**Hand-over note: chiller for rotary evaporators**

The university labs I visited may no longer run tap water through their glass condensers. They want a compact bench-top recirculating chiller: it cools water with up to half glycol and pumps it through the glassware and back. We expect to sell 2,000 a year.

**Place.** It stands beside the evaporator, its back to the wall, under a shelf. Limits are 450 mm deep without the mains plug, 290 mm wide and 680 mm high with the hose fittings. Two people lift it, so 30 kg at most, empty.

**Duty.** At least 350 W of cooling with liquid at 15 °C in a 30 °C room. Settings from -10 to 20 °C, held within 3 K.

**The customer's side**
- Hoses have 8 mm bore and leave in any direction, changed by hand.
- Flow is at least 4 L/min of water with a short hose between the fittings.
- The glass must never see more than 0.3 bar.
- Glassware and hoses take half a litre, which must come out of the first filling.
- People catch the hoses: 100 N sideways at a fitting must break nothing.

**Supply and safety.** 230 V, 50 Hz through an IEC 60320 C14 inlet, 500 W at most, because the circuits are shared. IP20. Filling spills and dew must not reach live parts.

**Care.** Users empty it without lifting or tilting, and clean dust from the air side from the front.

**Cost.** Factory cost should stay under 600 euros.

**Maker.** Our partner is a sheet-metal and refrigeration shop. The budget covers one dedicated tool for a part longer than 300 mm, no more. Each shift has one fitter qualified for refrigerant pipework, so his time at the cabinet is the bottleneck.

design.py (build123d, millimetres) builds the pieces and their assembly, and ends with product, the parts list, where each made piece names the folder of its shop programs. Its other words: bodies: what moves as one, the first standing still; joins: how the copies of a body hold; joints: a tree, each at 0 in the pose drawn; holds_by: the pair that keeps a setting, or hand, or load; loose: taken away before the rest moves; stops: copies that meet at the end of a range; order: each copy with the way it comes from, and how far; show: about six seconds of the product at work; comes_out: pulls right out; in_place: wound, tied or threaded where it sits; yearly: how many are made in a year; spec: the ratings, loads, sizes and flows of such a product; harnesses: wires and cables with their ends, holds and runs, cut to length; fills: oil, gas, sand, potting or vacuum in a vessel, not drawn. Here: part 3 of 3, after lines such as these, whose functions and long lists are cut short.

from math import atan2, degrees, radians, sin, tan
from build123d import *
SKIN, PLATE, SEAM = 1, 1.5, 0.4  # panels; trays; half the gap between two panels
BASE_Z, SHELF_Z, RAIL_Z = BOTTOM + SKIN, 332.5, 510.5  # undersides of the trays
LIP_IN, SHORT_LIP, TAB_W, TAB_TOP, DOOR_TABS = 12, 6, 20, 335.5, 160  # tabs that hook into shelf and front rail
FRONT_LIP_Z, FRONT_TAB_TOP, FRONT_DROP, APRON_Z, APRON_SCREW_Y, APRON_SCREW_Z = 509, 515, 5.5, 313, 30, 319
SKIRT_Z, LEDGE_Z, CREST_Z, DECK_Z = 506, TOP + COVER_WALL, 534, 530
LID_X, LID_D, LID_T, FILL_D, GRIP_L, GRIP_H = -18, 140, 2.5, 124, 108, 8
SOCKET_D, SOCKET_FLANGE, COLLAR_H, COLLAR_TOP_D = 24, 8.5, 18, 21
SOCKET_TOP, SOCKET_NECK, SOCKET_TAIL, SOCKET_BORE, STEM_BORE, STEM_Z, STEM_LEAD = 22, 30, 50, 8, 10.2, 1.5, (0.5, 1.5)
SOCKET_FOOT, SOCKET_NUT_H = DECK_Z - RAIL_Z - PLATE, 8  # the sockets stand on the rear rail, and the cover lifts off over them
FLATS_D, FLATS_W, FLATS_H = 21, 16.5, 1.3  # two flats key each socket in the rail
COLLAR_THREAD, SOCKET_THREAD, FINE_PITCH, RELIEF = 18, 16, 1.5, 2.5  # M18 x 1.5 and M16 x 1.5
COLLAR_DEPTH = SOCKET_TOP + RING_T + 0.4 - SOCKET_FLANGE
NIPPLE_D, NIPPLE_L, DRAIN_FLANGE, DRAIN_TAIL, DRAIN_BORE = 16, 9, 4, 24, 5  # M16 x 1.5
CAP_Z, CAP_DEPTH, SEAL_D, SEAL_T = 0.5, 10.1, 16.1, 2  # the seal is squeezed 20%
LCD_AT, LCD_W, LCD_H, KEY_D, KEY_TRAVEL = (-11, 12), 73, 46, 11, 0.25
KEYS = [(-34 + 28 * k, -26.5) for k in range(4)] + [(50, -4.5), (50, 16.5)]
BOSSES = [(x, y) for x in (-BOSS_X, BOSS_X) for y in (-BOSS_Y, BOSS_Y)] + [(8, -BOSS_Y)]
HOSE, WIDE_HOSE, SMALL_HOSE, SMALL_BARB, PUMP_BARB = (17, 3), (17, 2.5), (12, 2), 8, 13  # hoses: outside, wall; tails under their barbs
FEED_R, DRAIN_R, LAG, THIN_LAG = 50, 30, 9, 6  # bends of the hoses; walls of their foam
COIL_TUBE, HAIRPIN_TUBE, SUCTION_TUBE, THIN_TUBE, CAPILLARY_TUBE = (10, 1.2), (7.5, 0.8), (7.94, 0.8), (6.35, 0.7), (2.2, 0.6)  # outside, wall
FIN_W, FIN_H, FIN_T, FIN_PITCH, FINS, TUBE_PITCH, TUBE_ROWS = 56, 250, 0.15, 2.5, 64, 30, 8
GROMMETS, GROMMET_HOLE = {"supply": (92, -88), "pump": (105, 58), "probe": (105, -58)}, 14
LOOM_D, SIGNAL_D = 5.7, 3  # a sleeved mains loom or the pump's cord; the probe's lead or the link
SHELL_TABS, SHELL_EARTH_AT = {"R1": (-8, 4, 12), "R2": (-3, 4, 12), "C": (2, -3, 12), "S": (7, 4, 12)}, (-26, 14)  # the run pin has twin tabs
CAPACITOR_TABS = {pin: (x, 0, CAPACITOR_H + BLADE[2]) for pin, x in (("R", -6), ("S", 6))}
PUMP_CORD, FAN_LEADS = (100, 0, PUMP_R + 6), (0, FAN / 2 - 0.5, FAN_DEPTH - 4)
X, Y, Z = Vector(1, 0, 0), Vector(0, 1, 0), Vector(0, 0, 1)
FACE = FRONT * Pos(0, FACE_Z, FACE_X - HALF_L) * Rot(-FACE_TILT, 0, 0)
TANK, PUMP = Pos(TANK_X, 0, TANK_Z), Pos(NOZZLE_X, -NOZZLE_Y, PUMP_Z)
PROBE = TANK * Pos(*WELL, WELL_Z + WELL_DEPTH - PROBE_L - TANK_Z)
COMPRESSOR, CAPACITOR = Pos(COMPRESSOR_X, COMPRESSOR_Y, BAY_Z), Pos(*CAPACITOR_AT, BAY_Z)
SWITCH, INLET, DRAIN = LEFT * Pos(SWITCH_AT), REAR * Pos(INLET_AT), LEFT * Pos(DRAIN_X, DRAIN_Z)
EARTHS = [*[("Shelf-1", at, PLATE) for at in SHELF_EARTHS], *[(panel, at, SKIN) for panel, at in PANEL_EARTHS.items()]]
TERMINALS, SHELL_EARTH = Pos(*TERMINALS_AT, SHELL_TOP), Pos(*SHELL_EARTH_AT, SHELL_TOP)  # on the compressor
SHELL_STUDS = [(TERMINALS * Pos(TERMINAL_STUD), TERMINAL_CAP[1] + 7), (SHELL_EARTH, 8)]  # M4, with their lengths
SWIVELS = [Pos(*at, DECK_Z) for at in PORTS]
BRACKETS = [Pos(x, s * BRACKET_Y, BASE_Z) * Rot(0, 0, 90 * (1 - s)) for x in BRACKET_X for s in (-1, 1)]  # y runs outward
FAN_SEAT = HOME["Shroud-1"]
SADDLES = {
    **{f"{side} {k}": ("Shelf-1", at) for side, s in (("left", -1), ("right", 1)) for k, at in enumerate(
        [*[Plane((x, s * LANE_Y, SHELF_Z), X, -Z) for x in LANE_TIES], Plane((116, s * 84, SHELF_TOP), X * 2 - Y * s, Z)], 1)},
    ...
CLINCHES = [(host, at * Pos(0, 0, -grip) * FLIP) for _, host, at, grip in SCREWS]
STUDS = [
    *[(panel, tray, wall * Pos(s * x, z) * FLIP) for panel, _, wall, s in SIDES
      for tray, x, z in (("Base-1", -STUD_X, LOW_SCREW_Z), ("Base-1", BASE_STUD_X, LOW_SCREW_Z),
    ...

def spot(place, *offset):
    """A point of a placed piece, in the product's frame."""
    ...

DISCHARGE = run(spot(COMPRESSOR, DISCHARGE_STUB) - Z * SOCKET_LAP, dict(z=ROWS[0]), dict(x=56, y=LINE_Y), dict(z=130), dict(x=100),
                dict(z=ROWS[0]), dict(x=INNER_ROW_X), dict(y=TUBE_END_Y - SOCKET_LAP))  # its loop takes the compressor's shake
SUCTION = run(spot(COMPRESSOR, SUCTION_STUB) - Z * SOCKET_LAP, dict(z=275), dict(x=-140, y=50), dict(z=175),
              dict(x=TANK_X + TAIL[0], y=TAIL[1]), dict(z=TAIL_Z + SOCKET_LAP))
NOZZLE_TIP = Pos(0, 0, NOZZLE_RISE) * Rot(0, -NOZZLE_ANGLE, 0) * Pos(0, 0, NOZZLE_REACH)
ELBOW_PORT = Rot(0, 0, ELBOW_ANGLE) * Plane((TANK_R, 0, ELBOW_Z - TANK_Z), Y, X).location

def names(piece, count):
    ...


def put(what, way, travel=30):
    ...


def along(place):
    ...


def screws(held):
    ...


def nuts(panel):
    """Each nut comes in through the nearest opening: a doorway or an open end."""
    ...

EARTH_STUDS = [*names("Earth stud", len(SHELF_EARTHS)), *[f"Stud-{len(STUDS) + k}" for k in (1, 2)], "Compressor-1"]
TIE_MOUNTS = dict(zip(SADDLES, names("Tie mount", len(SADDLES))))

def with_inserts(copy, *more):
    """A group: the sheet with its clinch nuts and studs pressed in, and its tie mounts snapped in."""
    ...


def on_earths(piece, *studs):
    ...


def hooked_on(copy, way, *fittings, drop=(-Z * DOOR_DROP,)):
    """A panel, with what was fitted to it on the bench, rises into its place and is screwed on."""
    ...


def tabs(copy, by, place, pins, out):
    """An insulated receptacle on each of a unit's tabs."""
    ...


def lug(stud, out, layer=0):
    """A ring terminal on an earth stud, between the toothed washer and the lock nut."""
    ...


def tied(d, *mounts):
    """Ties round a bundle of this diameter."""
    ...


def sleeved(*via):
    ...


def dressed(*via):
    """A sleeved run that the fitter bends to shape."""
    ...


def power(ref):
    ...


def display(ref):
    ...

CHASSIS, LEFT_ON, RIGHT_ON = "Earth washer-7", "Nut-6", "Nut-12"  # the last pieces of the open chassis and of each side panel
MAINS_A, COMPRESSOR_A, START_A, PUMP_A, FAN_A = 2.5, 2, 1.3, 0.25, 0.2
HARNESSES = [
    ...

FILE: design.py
    # The capacitor lies between the run and start pins. The loom hangs in a bow, which takes the compressor's shake.
    {"name": "Compressor", "after": CHASSIS,
     "ends": {"board": power("J3"), "motor": tabs("Compressor-1", "flag 6.3", COMPRESSOR * TERMINALS, SHELL_TABS, Y),
              "capacitor": tabs("Capacitor-1", "spade 6.3", CAPACITOR, CAPACITOR_TABS, Z), "shell": lug(7, Y), "stud": lug(2, X + Y, 1)},
     "holds": {**tied(LOOM_D, "right 1", "right 2", "right 3", "right 4", "compressor"), "fork": {"at": (-18, 88, 268), "along": Z},
               "suction": {"tie": "Lagging-1", "at": (-153, 50, 225), "along": Z}},
     "runs": [sleeved("board", 115, (134, 22, 392), (141, 46, 386), (134, 70, 354), "right 4"),
              dressed("right 4", 78, (98, 91, 345), (92, 92, 333), (84, 92, 319), "right 3"),
              sleeved("right 3", 43.5, "compressor", 75, "fork", 75, "right 2", 85.5, "right 1", 125, (-158, 82, 305), (-158, 60, 265), "suction"),
              dressed("suction", 117, (-156, 47, 195), (-168, 35, 150), "capacitor"),
              sleeved("fork", 62, (-16, 74, 235), "motor"), ["fork", 55, "shell"], ["right 2", 110, "stud"]],
     "wires": [["L_COOL", "board.2", "motor.C", "1 mm2 silicone brown", COMPRESSOR_A],
               ["N", "board.1", "motor.R1", "1 mm2 silicone blue", COMPRESSOR_A],
               ["N", "motor.R2", "capacitor.R", "1 mm2 silicone blue", START_A],
               ["START", "capacitor.S", "motor.S", "1 mm2 silicone red", START_A],
               ["PE", "stud.1", "shell.1", "1 mm2 silicone green-yellow"]]},
    {"name": "Fan", "after": CHASSIS,
     "ends": {"motor": {"on": "Fan frame-1", "by": "lead", "at": spot(FAN_SEAT, FAN_LEADS), "out": Z, "row": Y},
              "board": power("J4"), "stud": lug(3, -X)},
     "holds": {**tied(LOOM_D, "fan"), "fork": {"at": (92, 83, 354), "along": Z}},
     "runs": [sleeved("motor", 100, "fan", 76, (91, 72, 319), (92, 84, 333), "fork", 90, (100, 74, 382), (121, 48, 393), "board"),
              ["fork", 62, (102, 94, 364), (114, 100, 345), "stud"]],
     "wires": [["L_COOL", "motor.1", "board.2", "0.5 mm2 600 V brown", FAN_A], ["N", "motor.2", "board.1", "0.5 mm2 600 V blue", FAN_A],
               ["PE", "motor.3", "stud.1", "0.5 mm2 600 V green-yellow"]]},
    # The pump's cord crosses over the fan; its screw plug goes on once it is through the grommet.
    {"name": "Pump", "after": CHASSIS,
     "ends": {"motor": {"on": "Pump-1", "by": "lead", "at": spot(PUMP, PUMP_CORD), "out": Z},
              "strip": {"by": "strip", "at": (*GROMMETS["pump"], 352), "along": Z},
              "board": {**power("J2"), "fitted_in_place": True}, "stud": lug(3, -Y, 1)},
     "holds": {**tied(LOOM_D, "pump 1", "pump 2"), "riser": {"by": "tape", "on": "Tail lagging-1", "at": (43, -13.5, 238), "along": Z}},
     "runs": [["motor", 112, "riser", 104, (54, -23, 271), (86, -31, 275), "pump 1", 63, "pump 2", 59, "strip"],
              ["strip", 95, (110, 42, 373), (124, 2, 383), "board"], ["strip", 100, (110, 64, 373), (130, 78, 374), (141, 80, 350), "stud"]],
     "cables": [{"kind": "3x0.75 cable", "d": LOOM_D, "from": "motor", "to": "strip",
                 "cores": [["L_PUMP", "1", "1", "brown", PUMP_A], ["N", "2", "2", "blue", PUMP_A], ["PE", "3", "3", "green-yellow"]]}],
     "wires": [["L_PUMP", "strip.1", "board.2", "0.75 mm2 brown", PUMP_A], ["N", "strip.2", "board.1", "0.75 mm2 blue", PUMP_A],
               ["PE", "strip.3", "stud.1", "0.75 mm2 green-yellow"]]},
    # Probe and link loop clear of the mains wires, and let the front panel come 100 away.
    {"name": "Probe", "after": LEFT_ON,
     "ends": {"probe": {"on": "Probe-1", "by": "lead", "at": PROBE.position, "out": -Z}, "board": display("J2")},
     "holds": {**tied(SIGNAL_D, "probe 1", "probe 2"), "jacket": {"by": "tape", "on": "Jacket-1", "at": (94, -57, 410), "along": Z}},
     "runs": [["probe", 82, (26, -31, 307), "probe 1"],
              {"via": ["probe 1", 140, (84, -39, 317), (99, -52, 316), (*GROMMETS["probe"], SHELF_Z), (101, -59, 370), "jacket"],
               "dressed": True},
              ["jacket", 125, (120, -58, 480), "probe 2", 205, (140, 12, 480), (138, 2, 435), (146, -40, 410), "board"]],
     "cables": [{"kind": "2x0.14 screened PTFE cable", "d": SIGNAL_D, "from": "probe", "to": "board",
                 "cores": [["PROBE", "1", "1", "red", 0.001], ["GND", "2", "2", "white", 0.001], ["GND", "3", "3", "screen"]]}]},
    {"name": "Display link", "after": RIGHT_ON,
     "ends": {"power": power("J5"), "display": display("J1")},
     "holds": tied(SIGNAL_D, "link"),
     "runs": [sleeved("power", 70, (169, 52, 363), "link", 170, (163, 103, 362), (163, 96, 412), (160, 62, 424), (160, 39, 410), "display")],
     "wires": [[net, f"power.{k}", f"display.{k}", f"AWG26 {colour}", amps] for k, (net, colour, amps) in enumerate(
         (("+5V", "red", 0.05), ("GND", "black", 0.05), ("PUMP", "white", 0.005), ("COOL", "orange", 0.005)), 1)]}]

WHITE, SLATE = "#e6e7eb paint", "#8790ae plastic"
MADE = [("steel DC01", WHITE, ["Left panel", "Right panel", "Drain door", "Vent door", "Rear panel", "Front panel", "Grille"]),
        ("galvanised steel DX51D", "zinc steel", ["Base", "Shelf", "Rail", "Front rail", "End plate", "Shroud", "Strap"]),
        ("PET", "clear", ["Overlay"]),
        ("ABS V0", SLATE, ["Cover", "Lid"]), ("ABS V0", "white plastic", ["Bezel"]), ("ABS V0", "#323f98 plastic", ["Key"]),
        ("acetal (POM)", "black plastic", ["Socket"]), ("acetal (POM)", "#dedacb plastic", ["Collar"]),
        ("acetal (POM)", "white plastic", ["Drain body"]), ("PP", "#f1efe8 plastic", ["Drain cap"]),
        ("rubber EPDM", "black rubber", ["Foot", "Drain seal"]), ("foam", "black foam", ["Jacket", "Gasket", "Socket gasket"]),
        ("stainless steel 304", "stainless steel", ["Tank", "Outlet", "Elbow", "Well", "Evaporator", "Nozzle", "Bench bracket"]),
        ("copper", "copper", ["Hairpin", "Return bend", "Discharge line", "Liquid line", "Suction line", "Capillary"]),
        ("brass CW617N", "brass", ["Reducer"]), ("aluminium 1050-H14", "aluminium", ["Fins"]),
        ("FR4", "green plastic", ["Display board", "Power board"])]
STANDARD = {"Screw": "ISO7045 M4x10", "Clinch nut": "CLINCH M4", "Stud": "STUD M4x10", "Nut": "ISO10511 M4", "Foot washer": "ISO7089 M5",
            "Foot screw": "ISO7045 M5x16", "Foot nut": "CLINCH M5", "Socket nut": "ISO4035 M16x1.5", "O-ring": "ORING 10x1.5",
            "Grille bolt": "ISO4017 M4x10", "Cover screw": "ISO7045 M4x10",
            "Drain stud": "STUD M4x12", "Drain nut": "ISO10511 M4", "Mount stud": "STUD M6x35", "Mount nut": "ISO7040 M6",
            "Bezel screw": "TAPPING 2.9x9.5", "Standoff": "STANDOFF M3x10", "Board screw": "ISO7045 M3x6",
            "Capacitor nut": "ISO4032 M8", "Earth stud": "STUD M4x10", "Earth nut": "ISO10511 M4", "Terminal nut": "ISO10511 M4"}
FAN_UNIT, SWITCH_UNIT, KEY_UNIT = "axial fan 150 x 150 x 50, 230 V 30 W", "two-pole rocker switch 250 V 16 A, 22 x 30", "tactile switch 6 x 6 x 9.5"
UNITS = {  # name, material, finish, grams
    "Compressor": ("rotary compressor R134a 230 V 390 W with accumulator and thermal overload protector", "steel", "black paint", 7500),
    "Pump": ("magnetic-drive pump 230 V 25 W, 17 L/min, 0.2 bar", "PP", "#1f6b4a paint", 1800),
    "Fan frame": (FAN_UNIT, "aluminium", "black paint", 600), "Fan rotor": (FAN_UNIT, "PBT", "black plastic", 250),
    "Switch": (SWITCH_UNIT, "PA6", "black plastic", 12), "Rocker": (SWITCH_UNIT, "PA6", "black plastic", 3),
    "Key switch": (KEY_UNIT, "PA6", "black plastic", 0.3), "Key stem": (KEY_UNIT, "PA6", "black plastic", 0.1),
    "Mains inlet": ("IEC 60320 C14 inlet with fuse T5 A, snap-in", "PA6", "black plastic", 18),
    "Capacitor": ("run capacitor 15 uF 450 V with M8 stud", "aluminium", "aluminium", 90),
    "LCD": ("LCD module 77 x 50 with blue LED backlight, 5 V 0.2 W", "glass", "#1a5cff plastic", 45),
    "Probe": ("PT100 probe 4 x 50", "stainless steel 304", "stainless steel", 6),
    "Drier": ("filter drier 19 x 80", "copper", "copper", 30),
    **{n: (f"slit closed-cell foam pipe insulation {d:.0f} x {wall}", "foam", "black foam", g) for n, (d, _), wall, g in (
        ("Lagging", SUCTION_TUBE, THIN_LAG, 8), ("Feed lagging", HOSE, LAG, 15),
        ("Supply lagging", WIDE_HOSE, LAG, 17), ("Drain lagging", SMALL_HOSE, THIN_LAG, 2))},
    "Tail lagging": ("half shell of closed-cell foam pipe insulation 10 x 6", "foam", "black foam", 1),
    **{n: ("self-adhesive closed-cell foam tape 50 x 3, three layers", "foam", "black foam", g) for n, g in (("Pump wrap", 12), ("Return wrap", 5))},
    "Slot plug": ("closed-cell foam strip 15 x 15", "foam", "black foam", 1),
    "Drier clip": ("rubber-lined P-clip 19", "stainless steel 304", "stainless steel", 9),
    "Cable tie": ("push-mount cable tie 3.6 for a hole of 4.8", "PA6", "black plastic", 1),
    "Inlet boot": ("insulating terminal boot 31 x 35 x 38, side entry", "TPE", "black rubber", 10),
    "Strainer": ("drop-in mesh strainer 20", "stainless steel 304", "stainless steel", 5),
    "Tee": ("barbed hose tee 12 x 12 x 8", "PP", "white plastic", 5),
    **{f"{k} hose": (f"silicone hose {d - 2 * wall:g} x {d}", "silicone", "white rubber", g) for k, (d, wall), g in (
        ("Feed", HOSE, 45), ("Pump", WIDE_HOSE, 6), ("Supply", WIDE_HOSE, 48), ("Return", HOSE, 6), ("Drain", SMALL_HOSE, 17))},
    "Hose clip": ("ear hose clip 15.3 to 18.5", "stainless steel 304", "stainless steel", 3),
    "Drain clip": ("ear hose clip 10.8 to 13.3", "stainless steel 304", "stainless steel", 2),
    "Mount": ("compressor mounting grommet 26 x 11 x 21", "rubber NR", "black rubber", 9),
    "Mount sleeve": ("spacer 9 x 6.4 x 22", "steel", "zinc steel", 5),
    "Mount washer": ("wide washer ISO 7093 M6", "stainless steel 304", "stainless steel", 3),
    "Retaining ring": ("retaining clip DIN 471 10 x 1", "stainless spring steel 301", "stainless steel", 0.5),
    "Foot sleeve": ("compression limiter 7 x 5.5 x 8", "steel", "zinc steel", 0.9),
    **dict.fromkeys(("Lock washer", "Earth washer"), ("toothed lock washer DIN 6798 A M4", "stainless spring steel 301", "stainless steel", 0.14)),
    "Capacitor boot": ("insulating terminal boot for a can of 35", "TPE", "black rubber", 8),
    "Terminal cap": ("terminal cap 38 x 22", "PBT-GF30 V0", "black plastic", 7),
    "Tie mount": ("push-in tie mount for a hole of 4.8", "PA6", "black plastic", 0.6),
    "Grommet": ("cable grommet 10 x 14", "rubber EPDM", "black rubber", 1),
    "Wide grommet": ("cable grommet 16 x 20", "rubber EPDM", "black rubber", 1.5)}
PIECES = {n: {"folder": n.lower().replace(" ", "_"), "material": m, "finish": f} for m, f, group in MADE for n in group}
PIECES |= {n: {"bought": b} for n, b in STANDARD.items()}
PIECES |= {n: dict(zip(("bought", "material", "finish", "grams"), unit)) for n, unit in UNITS.items()}
for piece in ("Screw", "Grille bolt", "Cover screw", "Nut", "Socket nut", "Drain nut", "Earth nut", "Terminal nut", "Mount nut",
              "Board screw"):  # A2, against dew and spills
    PIECES[piece] |= {"material": "stainless steel 304", "finish": "stainless steel"}
PIECES["O-ring"]["material"] = "rubber EPDM"
PIECES["Stud"]["finish"] = PIECES["Drain stud"]["finish"] = WHITE  # pressed in before the panel is painted; the thread is masked and stays bare
PIECES["Capacitor"]["threads"] = [{"male": True, "d": 8, "pitch": 1.25, "from": [0, 0, 0], "to": [0, 0, -11]}]
PIECES["Compressor"]["threads"] = [{"male": True, "d": 4, "pitch": 0.7, "from": spot(at, 0, 0, length - 8), "to": spot(at, 0, 0, length)}
                                   for at, length in SHELL_STUDS]
for piece in ("Retaining ring", "Overlay", "Cable tie"):
    PIECES[piece]["flexible"] = True
PIECES["Hairpin"]["set"] = True
for piece, male, d, pitch, low, high in (
        ("Socket", True, COLLAR_THREAD, FINE_PITCH, SOCKET_FLANGE + RELIEF, SOCKET_TOP),
        ("Socket", True, SOCKET_THREAD, FINE_PITCH, -SOCKET_NECK, -SOCKET_FOOT - FLATS_H - RELIEF),
        ("Collar", False, COLLAR_THREAD, FINE_PITCH, 0, COLLAR_DEPTH), ("Drain cap", False, NIPPLE_D, FINE_PITCH, 0, CAP_DEPTH),
        ("Drain body", True, NIPPLE_D, FINE_PITCH, -SKIN, NIPPLE_L)):
    PIECES[piece].setdefault("threads", []).append({"male": male, "d": d, "pitch": pitch, "from": [0, 0, low], "to": [0, 0, high]})

HOSE_ENDS = [("Feed hose-1", "Outlet-1"), ("Feed hose-1", "Tee-1"), ("Pump hose-1", "Tee-1"), ("Pump hose-1", "Pump-1"),
             ("Supply hose-1", "Pump-1"), ("Supply hose-1", "Socket-1"), ("Return hose-1", "Elbow-1"), ("Return hose-1", "Socket-2"),
             ("Drain hose-1", "Tee-1"), ("Drain hose-1", "Drain body-1")]
CLIPS = names("Hose clip", 8) + names("Drain clip", 2)
HAIRPINS, RETURNS = names("Hairpin", TUBE_ROWS), names("Return bend", TUBE_ROWS - 1)
CIRCUIT = ["Compressor-1", "Discharge line-1", *[n for pair in zip(HAIRPINS, RETURNS) for n in pair], HAIRPINS[-1], "Liquid line-1",
           "Drier-1", "Capillary-1", "Reducer-1", "Evaporator-1", "Suction line-1", "Compressor-1"]
KEY_NUMBERS, OUT, TAIL_SHELLS, CABLE_TIES = range(1, len(KEYS) + 1), along(FACE), names("Tail lagging", 4), names("Cable tie", 3)


def hose(copy, way=None):
    """A long hose is led through the bay and bent on to its two tails, with its clips already on it"""
    return [put(copy, way) if way else {"put": [copy], "in_place": "threaded"},
            {"put": [c for c, (h, _) in zip(CLIPS, HOSE_ENDS) if h == copy], "along": copy}]


product = {
    "name": "Compact laboratory recirculating chiller",
    "yearly": 2000,
    "pieces": PIECES,
    "bodies": {"frame": ["Base-1"], "supply nozzle": ["Nozzle-1", "Retaining ring-1"], "return nozzle": ["Nozzle-2", "Retaining ring-2"],
               "lid": ["Lid-1"], "drain cap": ["Drain cap-1", "Drain seal-1"], "rocker": ["Rocker-1"], "fan rotor": ["Fan rotor-1"],
               **{f"key {k}": [f"Key-{k}", f"Key stem-{k}"] for k in KEY_NUMBERS}},

    "joins": [  # the sheet flows into the knurl and undercut of each clinch nut, stud and standoff; drawn plain
        *[[f"Clinch nut-{k}", host, "press"] for k, (host, _) in enumerate(CLINCHES, 1)],
        *[[f"Stud-{k}", panel, "press"] for k, (panel, _, _) in enumerate(STUDS, 1)],
        *[[n, "Base-1", "press"] for n in names("Foot nut", 4) + names("Mount stud", 3)],
        *[[n, "Drain door-1", "press"] for n in names("Drain stud", 2)],
        *[[n, "Shelf-1", "press"] for n in names("Standoff", 4)],
        *[[n, host, "press"] for n, (host, _, _) in zip(EARTH_STUDS, EARTHS)],
        *[[n, plate, "crimp"] for n in HAIRPINS for plate in ("Fins-1", "End plate-1", "End plate-2")],  # laced loose, then expanded
        *[[a, b, "solder"] for a, b in zip(CIRCUIT, CIRCUIT[1:])],  # torch brazed with silver alloy under nitrogen, not soft soldered
        *[[n, "Tank-1", "weld"] for n in ("Evaporator-1", "Outlet-1", "Elbow-1", "Well-1")],  # TIG
        ["Jacket-1", "Tank-1", "glue"], ["Jacket-1", "Shelf-1", "glue"], ["Gasket-1", "Tank-1", "glue"],
        ["Lagging-1", "Suction line-1", "glue"], ["Probe-1", "Well-1", "glue"], ["Strainer-1", "Outlet-1", "rests"],
        *[[n, "Evaporator-1", "glue"] for n in TAIL_SHELLS],
        # Slits and butts of the foam are glued shut against vapour.
        ["Slot plug-1", "Jacket-1", "glue"], ["Return wrap-1", "Elbow-1", "glue"], ["Feed lagging-1", "Shelf-1", "glue"],
        ["Supply lagging-1", "Rail-1", "glue"], *[[f"{n} lagging-1", "Pump wrap-1", "glue"] for n in ("Feed", "Supply", "Drain")],
        ["Overlay-1", "Bezel-1", "glue"], ["Drier clip-1", "Drier-1", "clamp"],
        ["Inlet boot-1", "Mains inlet-1", "clamp"], ["Capacitor boot-1", "Capacitor-1", "clamp"],
        *[join for n in CABLE_TIES for join in ([n, "Capillary-1", "tie"], [n, "Base-1", "snap"])],
        *[[TIE_MOUNTS[name], host, "snap"] for name, (host, _) in SADDLES.items()],
        *[[h, other, "clamp"] for c, (h, spigot) in zip(CLIPS, HOSE_ENDS) for other in (c, spigot)],
        *[[f"Retaining ring-{k}", f"Nozzle-{k}", "snap"] for k in (1, 2)],
        ["Drain seal-1", "Drain cap-1", "press"],  # it springs in behind the crests of the thread
        ["Switch-1", "Left panel-1", "snap"], ["Mains inlet-1", "Rear panel-1", "snap"],
        *[[n, "Display board-1", "solder"] for n in ["LCD-1", *names("Key switch", len(KEYS))]],
        *[[f"Key-{k}", f"Key stem-{k}", "press"] for k in KEY_NUMBERS]],
    "joints": [
        *[{"name": f"{n} swivel", "type": "hinge", "on": "frame", "moves": f"{n} nozzle", "at": at.position, "axis": Z,
           "holds_by": [f"O-ring-{2 * k}", f"Nozzle-{k}"]}  # both O-rings of a socket rub on its stem
          for k, n, at in zip((1, 2), ("supply", "return"), SWIVELS)],
        {"name": "lid", "type": "slide", "on": "frame", "moves": "lid", "at": [LID_X, 0, DECK_Z], "axis": Z, "range": [0, 60], "loose": True},
        {"name": "drain", "type": "screw", "on": "frame", "moves": "drain cap", "at": DRAIN.position, "axis": -Y, "pitch": FINE_PITCH,
         "range": [0, 2520], "comes_out": True},
        {"name": "power", "type": "hinge", "on": "frame", "moves": "rocker", "at": SWITCH.position, "axis": -X, "range": [0, 22]},
        {"name": "fan", "type": "hinge", "on": "frame", "moves": "fan rotor", "at": FAN_SEAT.position, "axis": X},
        *[{"name": f"key {k}", "type": "slide", "on": "frame", "moves": f"key {k}", "at": spot(FACE, at), "axis": -OUT, "range": [0, KEY_TRAVEL]}
          for k, at in enumerate(KEYS, 1)]],
    "stops": [{"joint": f"key {k}", "at": KEY_TRAVEL, "between": [f"Key stem-{k}", f"Key switch-{k}"]} for k in KEY_NUMBERS],
    "harnesses": HARNESSES,
    "fills": [{"in": "Tank-1", "of": "water", "litres": 3}],  # with up to 50% glycol below 10 C
    "order": [
        with_inserts("Base-1", put(names("Foot nut", 4), Z), put(names("Mount stud", 3), -Z, 40)), {"put": ["@Base 1"]},
        *[put(names(n, 4), -Z, 40) for n in ("Foot", "Foot sleeve", "Foot washer", "Foot screw")],
        put(names("Bench bracket", len(BRACKETS)), -Z, 40),
        *[step for n in names("Bench bracket", len(BRACKETS)) for step in screws(n)],
        {"group": "compressor", "steps": [{"put": ["Compressor-1"]}, put(names("Mount", 3), -Z)]},
        put("@compressor", Z, 60), put(names("Mount sleeve", 3), Z, 40), put(names("Mount washer", 3), Z), put(names("Mount nut", 3), Z),
        put("Pump-1", Z, 260), *screws("Pump-1"), put("Capacitor-1", Z, 40), put("Capacitor nut-1", -Z),
        {"group": "condenser", "steps": [
            {"put": ["Fins-1"]}, with_inserts("End plate-1"), put("@End plate 1", -Y), with_inserts("End plate-2"), put("@End plate 2", Y),
            put(HAIRPINS, -Y, 200), put(RETURNS, Y), with_inserts("Shroud-1"), put("@Shroud 1", -X, 100), *screws("Shroud-1"),
            put(["Discharge line-1", "Liquid line-1"], Y), put("Drier-1", -Y),
            put("Drier clip-1", -Y, 60), *screws("Drier clip-1"),  # it is sprung round the drier after brazing, not slid on
            put("Capillary-1", -Y), {"put": CABLE_TIES, "in_place": "tied"},
            {"put": ["Fan frame-1", "Fan rotor-1"], "path": [-X * 2, -Y * 200]}, *screws("Fan frame-1")]},
        put("@condenser", Z, 260), *screws("Base-1"),
        put("Suction line-1", Z, 120),
        {"group": "tank", "steps": [
            {"put": ["Tank-1"]}, put("Evaporator-1", Z, 240), put(["Outlet-1", "Well-1"], -Z, 70), put("Elbow-1", along(ELBOW_PORT)),
            put("Reducer-1", -Z),  # brazed with an alloy that melts higher than that of the capillary's joint
            put("Jacket-1", -Z, 310), {"put": ["Slot plug-1"], "path": [along(ELBOW_PORT) * 14, Z * 100]}, put("Gasket-1", Z),
            with_inserts("Shelf-1", put(names("Standoff", 4), -Z), put([*names("Grommet", 3), "Wide grommet-1"], Z)), put("@Shelf 1", -Z, 150)]},
        put("@tank", Z, 130), *screws("Shelf-1"),  # the circuit is now brazed shut, leak tested, evacuated and charged
        {"put": ["Lagging-1"], "in_place": "opened"}, put(TAIL_SHELLS[:2], X, 20), put(TAIL_SHELLS[2:], -X, 20),
        put("Probe-1", -Z, 90), put("Strainer-1", Z, 180),
        put("Power board-1", Z), put(names("Board screw", 4), Z),
        *hose("Pump hose-1", -X), put("Tee-1", -X), *hose("Feed hose-1"), *hose("Supply hose-1"), *hose("Return hose-1", Z),
        with_inserts("Rail-1", put(names("Socket", 2), Z, 45), put(names("Socket nut", 2), -Z, 45),
                     put(names("Socket gasket", 2), Z, 45), put(names("O-ring", 4), Z),
                     *[step for k in (1, 2) for step in (
                         {"group": f"nozzle {k}", "steps": [{"put": [f"Nozzle-{k}"]}, put(f"Collar-{k}", -Z), put(f"Retaining ring-{k}", -Z)]},
                         put(f"@nozzle {k}", Z))]),  # nuts, collars and the drain cap are screwed on, not pushed
        put("@Rail 1", Z, 45),  # the top clips are pinched now, with no panel in the way
        *on_earths("Earth washer", 1, 2, 3, 4, 7), *on_earths("Earth nut", 1, 2, 3, 4, 7),  # between these, the open chassis is wired
        put("Terminal cap-1", Z, 32), put("Terminal nut-1", Z, 12), put("Capacitor boot-1", Z),  # each boot comes threaded on its leads
        with_inserts("Left panel-1", put(["Switch-1", "Rocker-1"], -Y)), put("@Left panel 1", -Y, 60),
        with_inserts("Front rail-1"), put("@Front rail 1", Y, 60), *nuts("Left panel-1"),
        *on_earths("Earth washer", 6), *on_earths("Earth nut", 6),
        *hooked_on("Drain door-1", -Y, put(names("Drain stud", 2), -Y), put("Drain body-1", Y), put(names("Drain nut", 2), Y),
                   {"group": "cap", "steps": [{"put": ["Drain cap-1"]}, put("Drain seal-1", Y)]}, put("@cap", -Y)),
        *hose("Drain hose-1"),  # it is clipped to the drain just before the door is hung
        {"put": ["Pump wrap-1", "Return wrap-1"], "in_place": "wound"},  # after the coolant circuit's leak test
        *[{"put": [f"{n} lagging-1"], "in_place": "opened"} for n in ("Feed", "Supply", "Drain")],
        with_inserts("Right panel-1"), put("@Right panel 1", Y, 60), *nuts("Right panel-1"),
        {"put": ["Cover-1"], "path": [Z * 53.3, along(NOZZLE_TIP) * 60]}, *screws("Cover-1"),
        *hooked_on("Front panel-1", X, put("Bezel-1", X),
                   {"group": "display", "steps": [{"put": ["Display board-1"]}, put("LCD-1", OUT),
                                                  *[put([f"Key switch-{k}", f"Key stem-{k}"], OUT) for k in KEY_NUMBERS],
                                                  put(names("Key", len(KEYS)), OUT)]},
                   put("@display", -OUT), put(names("Strap", 2), -X), put(names("Bezel screw", len(BOSSES)), -OUT), *nuts("Front panel-1"),
                   put("Overlay-1", OUT), drop=[-Z * FRONT_DROP, X * LIP_IN, -Z * FRONT_DROP]),
        *hooked_on("Rear panel-1", -X, put("Mains inlet-1", -X, 35), drop=[-Z * 12]),
        put("Inlet boot-1", X),  # the boot and the panel's bond go on through the open side door
        *[{"put": [n], "path": [X * 12, X * 70 - Z * 15, Y * 150]} for n in ("Earth washer-5", "Earth nut-5")],
        *hooked_on("Grille-1", X), *hooked_on("Vent door-1", Y), put("Lid-1", Z)],
    "show": [{"move": {"lid": 60}, "seconds": 0.7}, {"move": {"lid": 0}, "seconds": 0.6},
             {"move": {"supply swivel": 180, "return swivel": -120}, "seconds": 1.3}, {"move": {"power": 22}, "seconds": 0.3},
             {"light": True, "seconds": 0.5}, {"move": {"key 2": KEY_TRAVEL}, "seconds": 0.2}, {"move": {"key 2": 0}, "seconds": 0.2},
             {"move": {"fan": 1800}, "seconds": 2.2, "steady": True}],
    "spec": {
        "size": [410, 280, 606], "grams": 26200, "volts": 230, "watts": 450, "ip": 20, "range_c": [-15, 25], "bar": 0.2,
        "meets": ["water", "ethylene glycol", "R134a"],
        "wetted": ["Tank-1", "Evaporator-1", "Well-1", "Strainer-1", "Nozzle-1", "Nozzle-2", "Drain seal-1", *names("O-ring", 4),
                   *sorted({n for pair in HOSE_ENDS for n in pair})],
        "mates": [*[[f"Nozzle-{k}", "hose barb 10", spot(at * Pos(0, 0, STEM_Z) * NOZZLE_TIP), along(NOZZLE_TIP)] for k, at in enumerate(SWIVELS, 1)],
                  ["Mains inlet-1", "IEC 60320 C14"], ["Drain body-1", "M16x1.5"]],
        "loads": [{"on": "Nozzle-1", "newtons": 100, "way": -X, "at": spot(SWIVELS[0] * Pos(0, 0, STEM_Z) * NOZZLE_TIP)},
                  *[{"in": n, "bar": 20} for n in ("Discharge line-1", "Hairpin-1", "Evaporator-1")]],
        "flows": [{"of": "water", "bar": 0.2, "bore": 6,
                   **{end: spot(at * Pos(0, 0, STEM_Z) * NOZZLE_TIP, 0, 0, -2) for end, at in zip(("out", "in"), SWIVELS)}},
                  {"of": "R134a", "bar": 20, "in": DISCHARGE[0] + Z, "out": SUCTION[0] + Z}]},
}
